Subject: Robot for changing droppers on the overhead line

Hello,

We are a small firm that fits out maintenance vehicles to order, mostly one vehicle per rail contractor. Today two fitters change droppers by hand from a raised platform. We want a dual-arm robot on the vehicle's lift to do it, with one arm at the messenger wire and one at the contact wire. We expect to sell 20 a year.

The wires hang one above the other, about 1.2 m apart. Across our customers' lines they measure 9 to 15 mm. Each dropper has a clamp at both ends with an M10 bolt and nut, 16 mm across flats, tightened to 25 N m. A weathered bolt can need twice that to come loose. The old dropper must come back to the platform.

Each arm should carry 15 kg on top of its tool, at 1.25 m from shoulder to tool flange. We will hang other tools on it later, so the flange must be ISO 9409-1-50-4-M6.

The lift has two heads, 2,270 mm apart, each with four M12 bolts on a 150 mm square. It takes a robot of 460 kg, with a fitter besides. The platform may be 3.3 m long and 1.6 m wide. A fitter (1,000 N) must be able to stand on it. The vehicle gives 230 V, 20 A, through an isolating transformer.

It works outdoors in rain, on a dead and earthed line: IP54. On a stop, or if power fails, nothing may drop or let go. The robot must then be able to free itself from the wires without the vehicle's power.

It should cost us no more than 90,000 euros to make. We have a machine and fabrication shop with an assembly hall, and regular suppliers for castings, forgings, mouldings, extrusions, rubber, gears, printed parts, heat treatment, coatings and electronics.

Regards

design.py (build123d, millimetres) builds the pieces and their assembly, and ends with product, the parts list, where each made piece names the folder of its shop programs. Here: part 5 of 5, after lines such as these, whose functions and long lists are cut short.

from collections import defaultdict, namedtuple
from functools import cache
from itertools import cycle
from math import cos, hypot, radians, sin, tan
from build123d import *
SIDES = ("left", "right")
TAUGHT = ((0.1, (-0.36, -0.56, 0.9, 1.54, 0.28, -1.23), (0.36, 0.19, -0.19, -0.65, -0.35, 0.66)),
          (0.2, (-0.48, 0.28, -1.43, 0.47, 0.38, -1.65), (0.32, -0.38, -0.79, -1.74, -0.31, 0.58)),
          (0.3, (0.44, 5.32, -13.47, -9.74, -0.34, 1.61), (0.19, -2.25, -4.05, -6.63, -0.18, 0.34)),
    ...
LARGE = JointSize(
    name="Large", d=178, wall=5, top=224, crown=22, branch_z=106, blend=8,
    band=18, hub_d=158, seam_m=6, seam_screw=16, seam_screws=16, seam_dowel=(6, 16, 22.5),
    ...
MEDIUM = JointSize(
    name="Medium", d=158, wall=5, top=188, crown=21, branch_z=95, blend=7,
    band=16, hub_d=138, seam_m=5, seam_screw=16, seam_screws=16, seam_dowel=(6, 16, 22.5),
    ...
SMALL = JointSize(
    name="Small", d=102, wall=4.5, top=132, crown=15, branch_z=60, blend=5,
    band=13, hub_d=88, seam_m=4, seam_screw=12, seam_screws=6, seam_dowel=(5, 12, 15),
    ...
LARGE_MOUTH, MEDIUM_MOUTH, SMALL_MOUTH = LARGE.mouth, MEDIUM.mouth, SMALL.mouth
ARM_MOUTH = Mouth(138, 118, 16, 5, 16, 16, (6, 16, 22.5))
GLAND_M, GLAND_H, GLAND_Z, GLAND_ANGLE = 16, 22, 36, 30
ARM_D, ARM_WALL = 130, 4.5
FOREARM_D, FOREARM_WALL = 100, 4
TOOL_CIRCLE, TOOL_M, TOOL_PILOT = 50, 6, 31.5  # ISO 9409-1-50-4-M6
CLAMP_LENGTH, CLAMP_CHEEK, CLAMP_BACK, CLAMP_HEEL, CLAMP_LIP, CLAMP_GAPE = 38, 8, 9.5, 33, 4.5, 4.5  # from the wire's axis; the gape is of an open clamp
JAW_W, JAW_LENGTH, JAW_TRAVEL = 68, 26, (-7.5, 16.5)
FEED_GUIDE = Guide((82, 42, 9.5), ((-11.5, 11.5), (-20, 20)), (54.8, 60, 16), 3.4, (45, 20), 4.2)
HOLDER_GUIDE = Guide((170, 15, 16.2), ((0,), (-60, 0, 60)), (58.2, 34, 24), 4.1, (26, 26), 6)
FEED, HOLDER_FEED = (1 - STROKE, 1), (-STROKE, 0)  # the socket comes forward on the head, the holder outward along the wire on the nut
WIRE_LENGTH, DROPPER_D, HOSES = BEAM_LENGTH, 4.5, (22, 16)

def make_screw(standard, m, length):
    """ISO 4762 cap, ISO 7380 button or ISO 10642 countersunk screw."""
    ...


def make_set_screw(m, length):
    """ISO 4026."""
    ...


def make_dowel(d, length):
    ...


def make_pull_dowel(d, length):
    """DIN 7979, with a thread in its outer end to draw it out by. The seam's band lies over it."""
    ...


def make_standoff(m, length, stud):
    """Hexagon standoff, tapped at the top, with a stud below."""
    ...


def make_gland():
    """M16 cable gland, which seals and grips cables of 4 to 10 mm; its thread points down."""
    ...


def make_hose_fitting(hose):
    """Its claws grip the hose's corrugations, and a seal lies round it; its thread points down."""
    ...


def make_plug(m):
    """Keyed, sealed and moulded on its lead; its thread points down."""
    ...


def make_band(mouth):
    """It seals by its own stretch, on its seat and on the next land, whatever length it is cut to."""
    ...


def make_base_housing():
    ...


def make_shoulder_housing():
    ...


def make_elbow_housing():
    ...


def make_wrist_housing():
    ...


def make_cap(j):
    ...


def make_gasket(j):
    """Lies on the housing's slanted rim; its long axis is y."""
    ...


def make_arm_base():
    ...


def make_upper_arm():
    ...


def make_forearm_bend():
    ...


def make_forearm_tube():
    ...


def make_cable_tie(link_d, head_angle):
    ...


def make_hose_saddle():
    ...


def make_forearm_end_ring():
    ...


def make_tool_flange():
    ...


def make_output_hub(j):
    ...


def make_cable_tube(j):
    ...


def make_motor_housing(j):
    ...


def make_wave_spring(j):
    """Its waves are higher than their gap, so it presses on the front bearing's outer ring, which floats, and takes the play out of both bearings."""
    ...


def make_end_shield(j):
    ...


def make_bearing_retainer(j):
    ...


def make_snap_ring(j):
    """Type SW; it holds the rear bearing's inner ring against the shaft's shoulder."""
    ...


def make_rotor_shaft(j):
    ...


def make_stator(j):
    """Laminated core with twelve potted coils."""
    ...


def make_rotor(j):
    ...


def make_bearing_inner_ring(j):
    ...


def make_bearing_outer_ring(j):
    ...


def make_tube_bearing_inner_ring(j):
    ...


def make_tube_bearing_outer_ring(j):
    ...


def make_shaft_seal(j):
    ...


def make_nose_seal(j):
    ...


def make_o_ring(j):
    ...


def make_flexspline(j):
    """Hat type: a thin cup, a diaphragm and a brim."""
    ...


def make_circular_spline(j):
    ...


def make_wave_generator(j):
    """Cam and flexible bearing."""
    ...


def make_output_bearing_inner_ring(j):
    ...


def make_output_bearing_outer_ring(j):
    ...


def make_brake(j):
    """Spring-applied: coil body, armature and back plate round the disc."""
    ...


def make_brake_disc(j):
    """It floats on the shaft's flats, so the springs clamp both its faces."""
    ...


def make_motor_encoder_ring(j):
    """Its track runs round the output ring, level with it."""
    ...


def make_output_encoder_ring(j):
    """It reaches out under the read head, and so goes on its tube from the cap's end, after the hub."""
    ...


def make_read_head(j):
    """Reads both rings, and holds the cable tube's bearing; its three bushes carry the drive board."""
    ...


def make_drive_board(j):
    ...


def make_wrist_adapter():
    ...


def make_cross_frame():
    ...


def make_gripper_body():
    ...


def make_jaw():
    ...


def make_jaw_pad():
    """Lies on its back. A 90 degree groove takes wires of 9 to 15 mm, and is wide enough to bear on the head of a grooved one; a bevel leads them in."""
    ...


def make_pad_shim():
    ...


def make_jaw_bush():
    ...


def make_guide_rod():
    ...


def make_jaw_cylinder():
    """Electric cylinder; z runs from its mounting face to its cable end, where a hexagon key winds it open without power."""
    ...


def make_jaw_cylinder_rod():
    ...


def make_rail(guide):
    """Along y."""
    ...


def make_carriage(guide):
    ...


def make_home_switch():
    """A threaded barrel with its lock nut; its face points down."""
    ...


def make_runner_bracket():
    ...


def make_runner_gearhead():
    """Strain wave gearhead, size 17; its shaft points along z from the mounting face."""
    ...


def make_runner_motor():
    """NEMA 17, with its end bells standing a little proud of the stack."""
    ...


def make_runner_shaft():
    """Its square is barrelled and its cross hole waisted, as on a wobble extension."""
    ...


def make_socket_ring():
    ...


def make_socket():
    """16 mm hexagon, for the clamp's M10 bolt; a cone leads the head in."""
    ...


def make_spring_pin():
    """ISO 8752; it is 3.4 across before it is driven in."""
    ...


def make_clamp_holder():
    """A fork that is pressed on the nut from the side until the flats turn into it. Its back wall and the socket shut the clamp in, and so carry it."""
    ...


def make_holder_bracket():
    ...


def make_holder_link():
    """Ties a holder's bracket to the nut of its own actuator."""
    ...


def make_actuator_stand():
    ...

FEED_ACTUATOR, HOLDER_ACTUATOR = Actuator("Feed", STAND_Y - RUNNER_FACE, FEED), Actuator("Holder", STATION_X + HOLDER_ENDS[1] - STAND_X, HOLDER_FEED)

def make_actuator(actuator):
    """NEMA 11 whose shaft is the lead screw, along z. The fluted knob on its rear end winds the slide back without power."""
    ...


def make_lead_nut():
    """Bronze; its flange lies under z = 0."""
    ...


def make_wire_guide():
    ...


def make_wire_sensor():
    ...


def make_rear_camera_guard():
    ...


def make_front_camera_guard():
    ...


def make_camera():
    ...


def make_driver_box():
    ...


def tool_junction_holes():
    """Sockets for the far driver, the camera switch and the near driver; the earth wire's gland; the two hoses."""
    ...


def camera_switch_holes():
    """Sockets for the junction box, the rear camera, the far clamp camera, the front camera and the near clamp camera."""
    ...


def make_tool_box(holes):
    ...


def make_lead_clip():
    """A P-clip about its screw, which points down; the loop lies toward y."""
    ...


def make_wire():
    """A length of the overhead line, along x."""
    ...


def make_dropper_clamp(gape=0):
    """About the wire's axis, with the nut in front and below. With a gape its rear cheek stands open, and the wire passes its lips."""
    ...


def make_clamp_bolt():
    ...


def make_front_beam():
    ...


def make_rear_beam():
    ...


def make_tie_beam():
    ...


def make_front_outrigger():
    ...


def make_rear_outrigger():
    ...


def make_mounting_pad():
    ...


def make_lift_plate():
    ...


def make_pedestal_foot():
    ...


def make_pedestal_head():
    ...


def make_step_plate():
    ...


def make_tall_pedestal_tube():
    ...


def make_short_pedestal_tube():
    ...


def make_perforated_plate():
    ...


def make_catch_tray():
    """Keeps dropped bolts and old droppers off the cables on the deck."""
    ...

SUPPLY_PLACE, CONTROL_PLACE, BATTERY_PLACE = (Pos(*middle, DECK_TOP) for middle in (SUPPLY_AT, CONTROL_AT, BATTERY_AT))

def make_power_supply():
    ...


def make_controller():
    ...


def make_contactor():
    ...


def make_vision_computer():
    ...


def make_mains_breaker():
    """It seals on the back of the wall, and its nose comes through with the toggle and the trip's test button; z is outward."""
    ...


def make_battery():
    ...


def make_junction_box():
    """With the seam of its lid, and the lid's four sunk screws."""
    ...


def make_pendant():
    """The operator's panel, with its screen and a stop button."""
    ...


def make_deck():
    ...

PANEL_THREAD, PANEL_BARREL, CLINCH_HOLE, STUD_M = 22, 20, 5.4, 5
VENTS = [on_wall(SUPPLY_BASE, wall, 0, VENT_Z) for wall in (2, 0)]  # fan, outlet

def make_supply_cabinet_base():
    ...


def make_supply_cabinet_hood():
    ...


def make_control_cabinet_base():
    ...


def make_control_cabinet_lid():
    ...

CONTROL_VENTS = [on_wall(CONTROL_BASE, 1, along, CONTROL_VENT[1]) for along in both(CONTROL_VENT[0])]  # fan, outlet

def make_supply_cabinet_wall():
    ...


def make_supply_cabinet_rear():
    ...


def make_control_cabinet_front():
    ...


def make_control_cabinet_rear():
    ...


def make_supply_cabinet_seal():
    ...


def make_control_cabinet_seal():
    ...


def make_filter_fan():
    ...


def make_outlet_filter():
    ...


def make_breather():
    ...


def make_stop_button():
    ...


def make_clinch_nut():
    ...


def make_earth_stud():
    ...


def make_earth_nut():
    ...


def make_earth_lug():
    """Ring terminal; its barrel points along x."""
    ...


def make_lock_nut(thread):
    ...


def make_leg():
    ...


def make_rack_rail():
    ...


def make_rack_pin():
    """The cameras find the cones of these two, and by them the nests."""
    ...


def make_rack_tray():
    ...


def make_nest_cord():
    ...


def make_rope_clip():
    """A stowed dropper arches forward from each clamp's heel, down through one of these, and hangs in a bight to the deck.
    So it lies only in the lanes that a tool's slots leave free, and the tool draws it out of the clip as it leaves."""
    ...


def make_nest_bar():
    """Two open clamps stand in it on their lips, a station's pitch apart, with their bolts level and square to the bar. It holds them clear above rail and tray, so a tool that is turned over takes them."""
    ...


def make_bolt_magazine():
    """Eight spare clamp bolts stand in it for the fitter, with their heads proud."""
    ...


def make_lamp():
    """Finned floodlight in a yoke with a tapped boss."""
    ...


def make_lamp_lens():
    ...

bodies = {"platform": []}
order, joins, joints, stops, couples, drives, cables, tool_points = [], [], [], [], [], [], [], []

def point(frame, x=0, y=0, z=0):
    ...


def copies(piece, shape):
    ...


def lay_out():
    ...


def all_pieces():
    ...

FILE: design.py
def on_tools(value, *names):
    return {f"{side} {name}": value for side in SIDES for name in names}


def on_arms(angles):
    return {f"{side} J{k + 1}": angle for side, arm in zip(SIDES, angles) for k, angle in enumerate(arm)}


if __name__ == "__main__":
    line = lay_out()
    assembly = Compound(children=[
        *copies("Front beam", make_front_beam()),  # Front beam
        *copies("Rear beam", make_rear_beam()),  # Rear beam
        *copies("Tie beam", make_tie_beam()),  # Tie beam
        *copies("Front outrigger", make_front_outrigger()),  # Front outrigger
        *copies("Rear outrigger", make_rear_outrigger()),  # Rear outrigger
        *copies("Mounting pad", make_mounting_pad()),  # Mounting pad
        *copies("Lift plate", make_lift_plate()),  # Lift plate
        *copies("Step plate", make_step_plate()),  # Step plate
        *copies("Deck", make_deck()),  # Deck
        *copies("Perforated plate", make_perforated_plate()),  # Perforated plate
        *copies("Supply cabinet base", make_supply_cabinet_base()),  # Supply cabinet base
        *copies("Supply cabinet wall", make_supply_cabinet_wall()),  # Supply cabinet wall
        *copies("Supply cabinet rear", make_supply_cabinet_rear()),  # Supply cabinet rear
        *copies("Clinch nut", make_clinch_nut()),  # Clinch nut
        *copies("Cable gland", make_gland()),  # Cable gland
        *copies("Gland nut", make_lock_nut(GLAND_M)),  # Gland nut
        *copies("Earth stud", make_earth_stud()),  # Earth stud
        *copies("Earth lug", make_earth_lug()),  # Earth lug
        *copies("Earth nut", make_earth_nut()),  # Earth nut
        *copies("Filter fan", make_filter_fan()),  # Filter fan
        *copies("Outlet filter", make_outlet_filter()),  # Outlet filter
        *copies("Power supply", make_power_supply()),  # Power supply
        *copies("Mains breaker", make_mains_breaker()),  # Mains breaker
        *copies("Release battery", make_battery()),  # Release battery
        *copies("Supply cabinet hood", make_supply_cabinet_hood()),  # Supply cabinet hood
        *copies("Supply cabinet seal", make_supply_cabinet_seal()),  # Supply cabinet seal
        *copies("Control cabinet base", make_control_cabinet_base()),  # Control cabinet base
        *copies("Control cabinet front", make_control_cabinet_front()),  # Control cabinet front
        *copies("Control cabinet rear", make_control_cabinet_rear()),  # Control cabinet rear
        *copies("Stop button", make_stop_button()),  # Stop button
        *copies("Panel nut", make_lock_nut(PANEL_THREAD)),  # Panel nut
        *copies("Controller", make_controller()),  # Controller
        *copies("Safety contactor", make_contactor()),  # Safety contactor
        *copies("Vision computer", make_vision_computer()),  # Vision computer
        *copies("Control cabinet lid", make_control_cabinet_lid()),  # Control cabinet lid
        *copies("Control cabinet seal", make_control_cabinet_seal()),  # Control cabinet seal
        *copies("Breather", make_breather()),  # Breather
        *copies("Pendant", make_pendant()),  # Pendant
        *copies("Rack rail", make_rack_rail()),  # Rack rail
        *copies("Rack pin", make_rack_pin()),  # Rack pin
        *copies("Rack tray", make_rack_tray()),  # Rack tray
        *copies("Nest bar", make_nest_bar()),  # Nest bar
        *copies("Nest cord", make_nest_cord()),  # Nest cord
        *copies("Rope clip", make_rope_clip()),  # Rope clip
        *copies("Leg", make_leg()),  # Leg
        *copies("Catch tray", make_catch_tray()),  # Catch tray
        *copies("Bolt magazine", make_bolt_magazine()),  # Bolt magazine
        *copies("Clamp bolt", make_clamp_bolt()),  # Clamp bolt
        *copies("Lamp", make_lamp()),  # Lamp
        *copies("Lamp lens", make_lamp_lens()),  # Lamp lens
        *copies("Junction box", make_junction_box()),  # Junction box
        *copies("Hose fitting 22", make_hose_fitting(HOSES[0])),  # Hose fitting 22
        *copies("Hose fitting 16", make_hose_fitting(HOSES[1])),  # Hose fitting 16
        *copies("Pedestal foot", make_pedestal_foot()),  # Pedestal foot
        *copies("Tall pedestal tube", make_tall_pedestal_tube()),  # Tall pedestal tube
        *copies("Pedestal head", make_pedestal_head()),  # Pedestal head
        *copies("Short pedestal tube", make_short_pedestal_tube()),  # Short pedestal tube
        *copies("Arm base", make_arm_base()),  # Arm base
        *copies("Large motor housing", make_motor_housing(LARGE)),  # Large motor housing
        *copies("Large stator", make_stator(LARGE)),  # Large stator
        *copies("Large rotor shaft", make_rotor_shaft(LARGE)),  # Large rotor shaft
        *copies("Large rotor", make_rotor(LARGE)),  # Large rotor
        *copies("Large bearing outer ring", make_bearing_outer_ring(LARGE)),  # Large bearing outer ring
        *copies("Large bearing inner ring", make_bearing_inner_ring(LARGE)),  # Large bearing inner ring
        *copies("Large shaft seal", make_shaft_seal(LARGE)),  # Large shaft seal
        *copies("Large wave spring", make_wave_spring(LARGE)),  # Large wave spring
        *copies("Large end shield", make_end_shield(LARGE)),  # Large end shield
        *copies("Large snap ring", make_snap_ring(LARGE)),  # Large snap ring
        *copies("Large bearing retainer", make_bearing_retainer(LARGE)),  # Large bearing retainer
        *copies("Large brake", make_brake(LARGE)),  # Large brake
        *copies("Large brake disc", make_brake_disc(LARGE)),  # Large brake disc
        *copies("Large motor encoder ring", make_motor_encoder_ring(LARGE)),  # Large motor encoder ring
        *copies("Large O-ring", make_o_ring(LARGE)),  # Large O-ring
        *copies("Base housing", make_base_housing()),  # Base housing
        *copies("Large wave generator", make_wave_generator(LARGE)),  # Large wave generator
        *copies("Large flexspline", make_flexspline(LARGE)),  # Large flexspline
        *copies("Large circular spline", make_circular_spline(LARGE)),  # Large circular spline
        *copies("Large output bearing outer ring", make_output_bearing_outer_ring(LARGE)),  # Large output bearing outer ring
        *copies("Large output bearing inner ring", make_output_bearing_inner_ring(LARGE)),  # Large output bearing inner ring
        *copies("Large output hub", make_output_hub(LARGE)),  # Large output hub
        *copies("Large nose seal", make_nose_seal(LARGE)),  # Large nose seal
        *copies("Large cable tube", make_cable_tube(LARGE)),  # Large cable tube
        *copies("Large output encoder ring", make_output_encoder_ring(LARGE)),  # Large output encoder ring
        *copies("Large read head", make_read_head(LARGE)),  # Large read head
        *copies("Large tube bearing outer ring", make_tube_bearing_outer_ring(LARGE)),  # Large tube bearing outer ring
        *copies("Large tube bearing inner ring", make_tube_bearing_inner_ring(LARGE)),  # Large tube bearing inner ring
        *copies("Large drive board", make_drive_board(LARGE)),  # Large drive board
        *copies("Large cap gasket", make_gasket(LARGE)),  # Large cap gasket
        *copies("Large cap", make_cap(LARGE)),  # Large cap
        *copies("Large band", make_band(LARGE_MOUTH)),  # Large band
        *copies("Shoulder housing", make_shoulder_housing()),  # Shoulder housing
        *copies("Upper arm", make_upper_arm()),  # Upper arm
        *copies("Medium motor housing", make_motor_housing(MEDIUM)),  # Medium motor housing
        *copies("Medium stator", make_stator(MEDIUM)),  # Medium stator
        *copies("Medium rotor shaft", make_rotor_shaft(MEDIUM)),  # Medium rotor shaft
        *copies("Medium rotor", make_rotor(MEDIUM)),  # Medium rotor
        *copies("Medium bearing outer ring", make_bearing_outer_ring(MEDIUM)),  # Medium bearing outer ring
        *copies("Medium bearing inner ring", make_bearing_inner_ring(MEDIUM)),  # Medium bearing inner ring
        *copies("Medium shaft seal", make_shaft_seal(MEDIUM)),  # Medium shaft seal
        *copies("Medium wave spring", make_wave_spring(MEDIUM)),  # Medium wave spring
        *copies("Medium end shield", make_end_shield(MEDIUM)),  # Medium end shield
        *copies("Medium snap ring", make_snap_ring(MEDIUM)),  # Medium snap ring
        *copies("Medium bearing retainer", make_bearing_retainer(MEDIUM)),  # Medium bearing retainer
        *copies("Medium brake", make_brake(MEDIUM)),  # Medium brake
        *copies("Medium brake disc", make_brake_disc(MEDIUM)),  # Medium brake disc
        *copies("Medium motor encoder ring", make_motor_encoder_ring(MEDIUM)),  # Medium motor encoder ring
        *copies("Medium O-ring", make_o_ring(MEDIUM)),  # Medium O-ring
        *copies("Elbow housing", make_elbow_housing()),  # Elbow housing
        *copies("Medium wave generator", make_wave_generator(MEDIUM)),  # Medium wave generator
        *copies("Medium flexspline", make_flexspline(MEDIUM)),  # Medium flexspline
        *copies("Medium circular spline", make_circular_spline(MEDIUM)),  # Medium circular spline
        *copies("Medium output bearing outer ring", make_output_bearing_outer_ring(MEDIUM)),  # Medium output bearing outer ring
        *copies("Medium output bearing inner ring", make_output_bearing_inner_ring(MEDIUM)),  # Medium output bearing inner ring
        *copies("Medium output hub", make_output_hub(MEDIUM)),  # Medium output hub
        *copies("Medium nose seal", make_nose_seal(MEDIUM)),  # Medium nose seal
        *copies("Medium cable tube", make_cable_tube(MEDIUM)),  # Medium cable tube
        *copies("Medium output encoder ring", make_output_encoder_ring(MEDIUM)),  # Medium output encoder ring
        *copies("Medium read head", make_read_head(MEDIUM)),  # Medium read head
        *copies("Medium tube bearing outer ring", make_tube_bearing_outer_ring(MEDIUM)),  # Medium tube bearing outer ring
        *copies("Medium tube bearing inner ring", make_tube_bearing_inner_ring(MEDIUM)),  # Medium tube bearing inner ring
        *copies("Medium drive board", make_drive_board(MEDIUM)),  # Medium drive board
        *copies("Medium cap gasket", make_gasket(MEDIUM)),  # Medium cap gasket
        *copies("Medium cap", make_cap(MEDIUM)),  # Medium cap
        *copies("Upper arm band", make_band(ARM_MOUTH)),  # Upper arm band
        *copies("Forearm bend", make_forearm_bend()),  # Forearm bend
        *copies("Forearm tube", make_forearm_tube()),  # Forearm tube
        *copies("Forearm end ring", make_forearm_end_ring()),  # Forearm end ring
        *copies("Medium band", make_band(MEDIUM_MOUTH)),  # Medium band
        *copies("Small motor housing", make_motor_housing(SMALL)),  # Small motor housing
        *copies("Small stator", make_stator(SMALL)),  # Small stator
        *copies("Small rotor shaft", make_rotor_shaft(SMALL)),  # Small rotor shaft
        *copies("Small rotor", make_rotor(SMALL)),  # Small rotor
        *copies("Small bearing outer ring", make_bearing_outer_ring(SMALL)),  # Small bearing outer ring
        *copies("Small bearing inner ring", make_bearing_inner_ring(SMALL)),  # Small bearing inner ring
        *copies("Small shaft seal", make_shaft_seal(SMALL)),  # Small shaft seal
        *copies("Small wave spring", make_wave_spring(SMALL)),  # Small wave spring
        *copies("Small end shield", make_end_shield(SMALL)),  # Small end shield
        *copies("Small snap ring", make_snap_ring(SMALL)),  # Small snap ring
        *copies("Small bearing retainer", make_bearing_retainer(SMALL)),  # Small bearing retainer
        *copies("Small brake", make_brake(SMALL)),  # Small brake
        *copies("Small brake disc", make_brake_disc(SMALL)),  # Small brake disc
        *copies("Small motor encoder ring", make_motor_encoder_ring(SMALL)),  # Small motor encoder ring
        *copies("Small O-ring", make_o_ring(SMALL)),  # Small O-ring
        *copies("Wrist housing", make_wrist_housing()),  # Wrist housing
        *copies("Small wave generator", make_wave_generator(SMALL)),  # Small wave generator
        *copies("Small flexspline", make_flexspline(SMALL)),  # Small flexspline
        *copies("Small circular spline", make_circular_spline(SMALL)),  # Small circular spline
        *copies("Small output bearing outer ring", make_output_bearing_outer_ring(SMALL)),  # Small output bearing outer ring
        *copies("Small output bearing inner ring", make_output_bearing_inner_ring(SMALL)),  # Small output bearing inner ring
        *copies("Small output hub", make_output_hub(SMALL)),  # Small output hub
        *copies("Small nose seal", make_nose_seal(SMALL)),  # Small nose seal
        *copies("Small cable tube", make_cable_tube(SMALL)),  # Small cable tube
        *copies("Small output encoder ring", make_output_encoder_ring(SMALL)),  # Small output encoder ring
        *copies("Small read head", make_read_head(SMALL)),  # Small read head
        *copies("Small tube bearing outer ring", make_tube_bearing_outer_ring(SMALL)),  # Small tube bearing outer ring
        *copies("Small tube bearing inner ring", make_tube_bearing_inner_ring(SMALL)),  # Small tube bearing inner ring
        *copies("Small drive board", make_drive_board(SMALL)),  # Small drive board
        *copies("Small cap gasket", make_gasket(SMALL)),  # Small cap gasket
        *copies("Small cap", make_cap(SMALL)),  # Small cap
        *copies("Small band", make_band(SMALL_MOUTH)),  # Small band
        *copies("Tool flange", make_tool_flange()),  # Tool flange
        *copies("Light ring", make_band(SMALL_MOUTH)),  # Light ring
        *copies("Cross frame", make_cross_frame()),  # Cross frame
        *copies("Holder rail", make_rail(HOLDER_GUIDE)),  # Holder rail
        *copies("Holder carriage", make_carriage(HOLDER_GUIDE)),  # Holder carriage
        *copies("Actuator stand", make_actuator_stand()),  # Actuator stand
        *copies("Holder actuator", make_actuator(HOLDER_ACTUATOR)),  # Holder actuator
        *copies("Holder nut", make_lead_nut()),  # Holder nut
        *copies("Holder bracket", make_holder_bracket()),  # Holder bracket
        *copies("Clamp holder", make_clamp_holder()),  # Clamp holder
        *copies("Holder link", make_holder_link()),  # Holder link
        *copies("Open dropper clamp", make_dropper_clamp(CLAMP_GAPE)),  # Open dropper clamp
        *copies("Dropper clamp", make_dropper_clamp()),  # Dropper clamp
        *copies("Rail", make_rail(FEED_GUIDE)),  # Rail
        *copies("Carriage", make_carriage(FEED_GUIDE)),  # Carriage
        *copies("Runner bracket", make_runner_bracket()),  # Runner bracket
        *copies("Feed actuator", make_actuator(FEED_ACTUATOR)),  # Feed actuator
        *copies("Feed nut", make_lead_nut()),  # Feed nut
        *copies("Runner motor", make_runner_motor()),  # Runner motor
        *copies("Runner shaft", make_runner_shaft()),  # Runner shaft
        *copies("Runner gearhead", make_runner_gearhead()),  # Runner gearhead
        *copies("Socket ring", make_socket_ring()),  # Socket ring
        *copies("Socket", make_socket()),  # Socket
        *copies("Spring pin", make_spring_pin()),  # Spring pin
        *copies("Wire guide", make_wire_guide()),  # Wire guide
        *copies("Wire sensor", make_wire_sensor()),  # Wire sensor
        *copies("Gripper body", make_gripper_body()),  # Gripper body
        *copies("Pad shim", make_pad_shim()),  # Pad shim
        *copies("Jaw pad", make_jaw_pad()),  # Jaw pad
        *copies("Jaw", make_jaw()),  # Jaw
        *copies("Jaw bush", make_jaw_bush()),  # Jaw bush
        *copies("Guide rod", make_guide_rod()),  # Guide rod
        *copies("Jaw cylinder", make_jaw_cylinder()),  # Jaw cylinder
        *copies("Jaw cylinder rod", make_jaw_cylinder_rod()),  # Jaw cylinder rod
        *copies("Camera", make_camera()),  # Camera
        *copies("Clamp camera", make_camera()),  # Clamp camera
        *copies("Rear camera guard", make_rear_camera_guard()),  # Rear camera guard
        *copies("Front camera guard", make_front_camera_guard()),  # Front camera guard
        *copies("Tool driver", make_driver_box()),  # Tool driver
        *copies("Tool junction box", make_tool_box(tool_junction_holes())),  # Tool junction box
        *copies("Camera switch", make_tool_box(camera_switch_holes())),  # Camera switch
        *copies("Plug M8", make_plug(8)),  # Plug M8
        *copies("Plug M12", make_plug(12)),  # Plug M12
        *copies("Home switch", make_home_switch()),  # Home switch
        *copies("Lead clip", make_lead_clip()),  # Lead clip
        *copies("Wrist adapter", make_wrist_adapter()),  # Wrist adapter
        *copies("Hose saddle", make_hose_saddle()),  # Hose saddle
        *copies("Long cable tie", make_cable_tie(ARM_D, 90)),  # Long cable tie
        *copies("Cable tie", make_cable_tie(FOREARM_D, 180)),  # Cable tie
        *copies("Messenger wire", make_wire()),  # Messenger wire
        *copies("Contact wire", make_wire()),  # Contact wire
        *copies("Button screw M3x10", make_screw("ISO7380", 3, 10)),  # Button screw M3x10
        *copies("Button screw M4x16", make_screw("ISO7380", 4, 16)),  # Button screw M4x16
        *copies("Button screw M5x8", make_screw("ISO7380", 5, 8)),  # Button screw M5x8
        *copies("Button screw M5x12", make_screw("ISO7380", 5, 12)),  # Button screw M5x12
        *copies("Button screw M5x16", make_screw("ISO7380", 5, 16)),  # Button screw M5x16
        *copies("Cap screw M2.5x12", make_screw("ISO4762", 2.5, 12)),  # Cap screw M2.5x12
        *copies("Cap screw M3x10", make_screw("ISO4762", 3, 10)),  # Cap screw M3x10
        *copies("Cap screw M3x12", make_screw("ISO4762", 3, 12)),  # Cap screw M3x12
        *copies("Cap screw M3x20", make_screw("ISO4762", 3, 20)),  # Cap screw M3x20
        *copies("Cap screw M4x8", make_screw("ISO4762", 4, 8)),  # Cap screw M4x8
        *copies("Cap screw M4x10", make_screw("ISO4762", 4, 10)),  # Cap screw M4x10
        *copies("Cap screw M4x12", make_screw("ISO4762", 4, 12)),  # Cap screw M4x12
        *copies("Cap screw M4x16", make_screw("ISO4762", 4, 16)),  # Cap screw M4x16
        *copies("Cap screw M4x20", make_screw("ISO4762", 4, 20)),  # Cap screw M4x20
        *copies("Cap screw M4x30", make_screw("ISO4762", 4, 30)),  # Cap screw M4x30
        *copies("Cap screw M4x35", make_screw("ISO4762", 4, 35)),  # Cap screw M4x35
        *copies("Cap screw M5x10", make_screw("ISO4762", 5, 10)),  # Cap screw M5x10
        *copies("Cap screw M5x16", make_screw("ISO4762", 5, 16)),  # Cap screw M5x16
        *copies("Cap screw M5x30", make_screw("ISO4762", 5, 30)),  # Cap screw M5x30
        *copies("Cap screw M5x50", make_screw("ISO4762", 5, 50)),  # Cap screw M5x50
        *copies("Cap screw M6x20", make_screw("ISO4762", 6, 20)),  # Cap screw M6x20
        *copies("Cap screw M6x30", make_screw("ISO4762", 6, 30)),  # Cap screw M6x30
        *copies("Cap screw M6x100", make_screw("ISO4762", 6, 100)),  # Cap screw M6x100
        *copies("Cap screw M6x120", make_screw("ISO4762", 6, 120)),  # Cap screw M6x120
        *copies("Cap screw M6x130", make_screw("ISO4762", 6, 130)),  # Cap screw M6x130
        *copies("Cap screw M8x110", make_screw("ISO4762", 8, 110)),  # Cap screw M8x110
        *copies("Cap screw M10x30", make_screw("ISO4762", 10, 30)),  # Cap screw M10x30
        *copies("Cap screw M10x35", make_screw("ISO4762", 10, 35)),  # Cap screw M10x35
        *copies("Countersunk screw M5x20", make_screw("ISO10642", 5, 20)),  # Countersunk screw M5x20
        *copies("Dowel 3x12", make_dowel(3, 12)),  # Dowel 3x12
        *copies("Dowel 4x8", make_dowel(4, 8)),  # Dowel 4x8
        *copies("Dowel 4x16", make_dowel(4, 16)),  # Dowel 4x16
        *copies("Dowel 5x16", make_dowel(5, 16)),  # Dowel 5x16
        *copies("Dowel 5x20", make_dowel(5, 20)),  # Dowel 5x20
        *copies("Dowel 5x30", make_dowel(5, 30)),  # Dowel 5x30
        *copies("Dowel 6x16", make_dowel(6, 16)),  # Dowel 6x16
        *copies("Dowel 8x20", make_dowel(8, 20)),  # Dowel 8x20
        *copies("High-tensile screw M3x30", make_screw("ISO4762", 3, 30)),  # High-tensile screw M3x30
        *copies("High-tensile screw M4x25", make_screw("ISO4762", 4, 25)),  # High-tensile screw M4x25
        *copies("High-tensile screw M5x45", make_screw("ISO4762", 5, 45)),  # High-tensile screw M5x45
        *copies("High-tensile screw M6x30", make_screw("ISO4762", 6, 30)),  # High-tensile screw M6x30
        *copies("High-tensile screw M6x55", make_screw("ISO4762", 6, 55)),  # High-tensile screw M6x55
        *copies("High-tensile screw M8x35", make_screw("ISO4762", 8, 35)),  # High-tensile screw M8x35
        *copies("Pull dowel 5x12", make_pull_dowel(5, 12)),  # Pull dowel 5x12
        *copies("Pull dowel 6x16", make_pull_dowel(6, 16)),  # Pull dowel 6x16
        *copies("Sealing screw M3x14", make_screw("ISO7380", 3, 14)),  # Sealing screw M3x14
        *copies("Sealing screw M4x6", make_screw("ISO7380", 4, 6)),  # Sealing screw M4x6
        *copies("Sealing screw M4x25", make_screw("ISO7380", 4, 25)),  # Sealing screw M4x25
        *copies("Seam screw M4x12", make_screw("ISO10642", 4, 12)),  # Seam screw M4x12
        *copies("Seam screw M5x16", make_screw("ISO10642", 5, 16)),  # Seam screw M5x16
        *copies("Seam screw M6x16", make_screw("ISO10642", 6, 16)),  # Seam screw M6x16
        *copies("Set screw M4x8", make_set_screw(4, 8)),  # Set screw M4x8
        *copies("Standoff M3x15x12", make_standoff(3, 15, 12)),  # Standoff M3x15x12
        *copies("Standoff M3x20x14", make_standoff(3, 20, 14)),  # Standoff M3x20x14
        *copies("Standoff M4x15x12", make_standoff(4, 15, 12)),  # Standoff M4x15x12
        *copies("Standoff M4x25x12", make_standoff(4, 25, 12)),  # Standoff M4x25x12
        *copies("Standoff M4x25x18", make_standoff(4, 25, 18)),  # Standoff M4x25x18
        *copies("Standoff M4x35x20", make_standoff(4, 35, 20)),  # Standoff M4x35x20
        *copies("Standoff M4x50x7", make_standoff(4, 50, 7)),  # Standoff M4x50x7
        *copies("Standoff M4x60x7", make_standoff(4, 60, 7)),  # Standoff M4x60x7
    ])

    product = {
        "name": "Dual-arm contact line maintenance robot",
        "yearly": 20,
        "part_of": "contact line maintenance vehicle",
        "stands": False,
        "mounted": ["Front beam-1", "Rear beam-1", *line],
        "pieces": all_pieces(),
        "bodies": bodies, "joins": joins, "joints": joints, "stops": stops, "couples": couples, "drives": drives, "tools": tool_points,

        # Supply rails
        #   230 V 20 A    from the vehicle's isolating transformer, by the two-pole breaker, which is worked from outside the cabinet, to both power supplies
        #   earth         from the breaker's terminals to each supply, and by wires of their own to the cabinet, its hood and the frame. Each tool is bonded
        #                 to the frame by a 6 mm2 core in its supply hose, with a lug at both ends; each joint by the hybrid cable's screen, on its board's earth pad
        #   48 V 2 x 31 A orange cables: power supplies, safety contactor, the controller's fused outputs; then each arm's hybrid cable, 2 x 4 mm2. Each supply
        #                 gives 47 A for 5 s, and the controller holds the sum of an arm's joints to that, and both arms together to 3,200 W. After the elbow: a 15 A fuse and 2 x 1.5 mm2
        #   24 V 2 x 12 A in the same orange cables. Through the contactor, red lead, and the junction boxes to the tools' hoses (8 A each);
        #                 past it, grey lead, to controller, vision computer, pendant and lamps (1 A each). Each cabinet's fan has a grey lead
        #   48 V 2 Ah     the release battery, red lead, on the rear supply's standby input, which feeds that supply's 48 V and 24 V without mains
        #   12 V, 3.3 V   made on each drive board, for the gates and for its controller and read head
        # Each joint      the hybrid cable (48 V, and a screened lead for stop channel and CAN; loose cores that twist) goes from board to board,
        #                 on plugs J1 and J2 for 48 V and J6 and J7 for the signals; the last board's jumper ends the bus
        #   motor         three half bridges, J3, orange wires; rated and peak: 26 and 37 A (axes 1, 2), 19 and 31 A (axis 3), 6 and 11 A (wrists)
        #   brake         Q7, chopped to 24 V, J4, red wires; it closes without power
        #   encoders      read head, J5, grey lead
        #   light band    from the last board's spare plugs, through its cable tube
        # Each tool       its junction box feeds two drivers; each runs a jaw cylinder (1.3 A), a socket motor (2.1 A), its feed and a holder's feed (0.4 A each),
        #                 and reads a wire sensor and the home switches of both feeds
        # Buses           each arm and each tool has a CAN master of its own in the controller, and is one line with a resistor at both ends; a tool's runs at 500 kbit/s
        # Video           each tool's four cameras hang on its switch. One gigabit lead, which also powers them, goes by the thin hose and the junction boxes
        #                 to the vision computer; that gives the controller, by the blue lead, the places of wire, dropper and bolt, and the pendant its pictures
        # Stop            the break contacts of the cabinet's button and of the pendant's lie in the contactor's coil circuit, yellow leads. It drops 48 V and
        #                 the tools' 24 V, so all brakes close and the tools' screws hold, and the stop channel, without which no gate driver switches.
        #                 The pendant's lead also carries commands, and the interlock that holds the lift until all jaws are open and the home switches
        #                 show socket and holder drawn back from each clamp that is on a wire
        # Release         with the pendant's key and enabling switch, the contactor's release feed passes the battery to the tools, which draw back sockets and
        #                 holders and open their jaws, and to the boards: the stop channel stays off, and one brake at a time opens.
        #                 If a driver is dead, 25 turns of its knob draw each socket or holder back, and a hexagon key winds each jaw open
        "cables": cables,
        "order": order,
        # The sockets undo the old clamps and tighten the new; the new stations and the jaws let go, and the arms carry the old dropper to the rack.
        "show": [{"move": {**on_tools(-120, "old socket", "old bolt"), **on_tools(120, "new socket", "new bolt")}, "seconds": 1.4, "light": True},
                 {"move": {**on_tools(FEED[0], "new feed"), **on_tools(HOLDER_FEED[0], "new holder"), **on_tools(JAW_TRAVEL[1], "jaw 1", "jaw 2")}, "seconds": 1.3},
                 *[{"move": on_arms(angles), "seconds": seconds} for seconds, *angles in TAUGHT]],
        "carries": [{"on": ["Deck-1"], "newtons": 1000}],  # a fitter
        # The air is the cabinets': 25 m3/h keeps the supplies within 26 K of the outside at full load, and controller and chopper within 15 K.
        "spec": {"grams": 425000, "volts": 230, "watts": 3600, "mates": [["Tool flange-1", f"PCD {TOOL_CIRCLE}"]],
                 "flows": [{"of": "air", "bar": 0.0003, "in": point(place * fan, z=-48), "out": point(place * outlet, z=-17)}
                           for place, (fan, outlet) in ((SUPPLY_PLACE, VENTS), (CONTROL_PLACE, CONTROL_VENTS))]},
    }
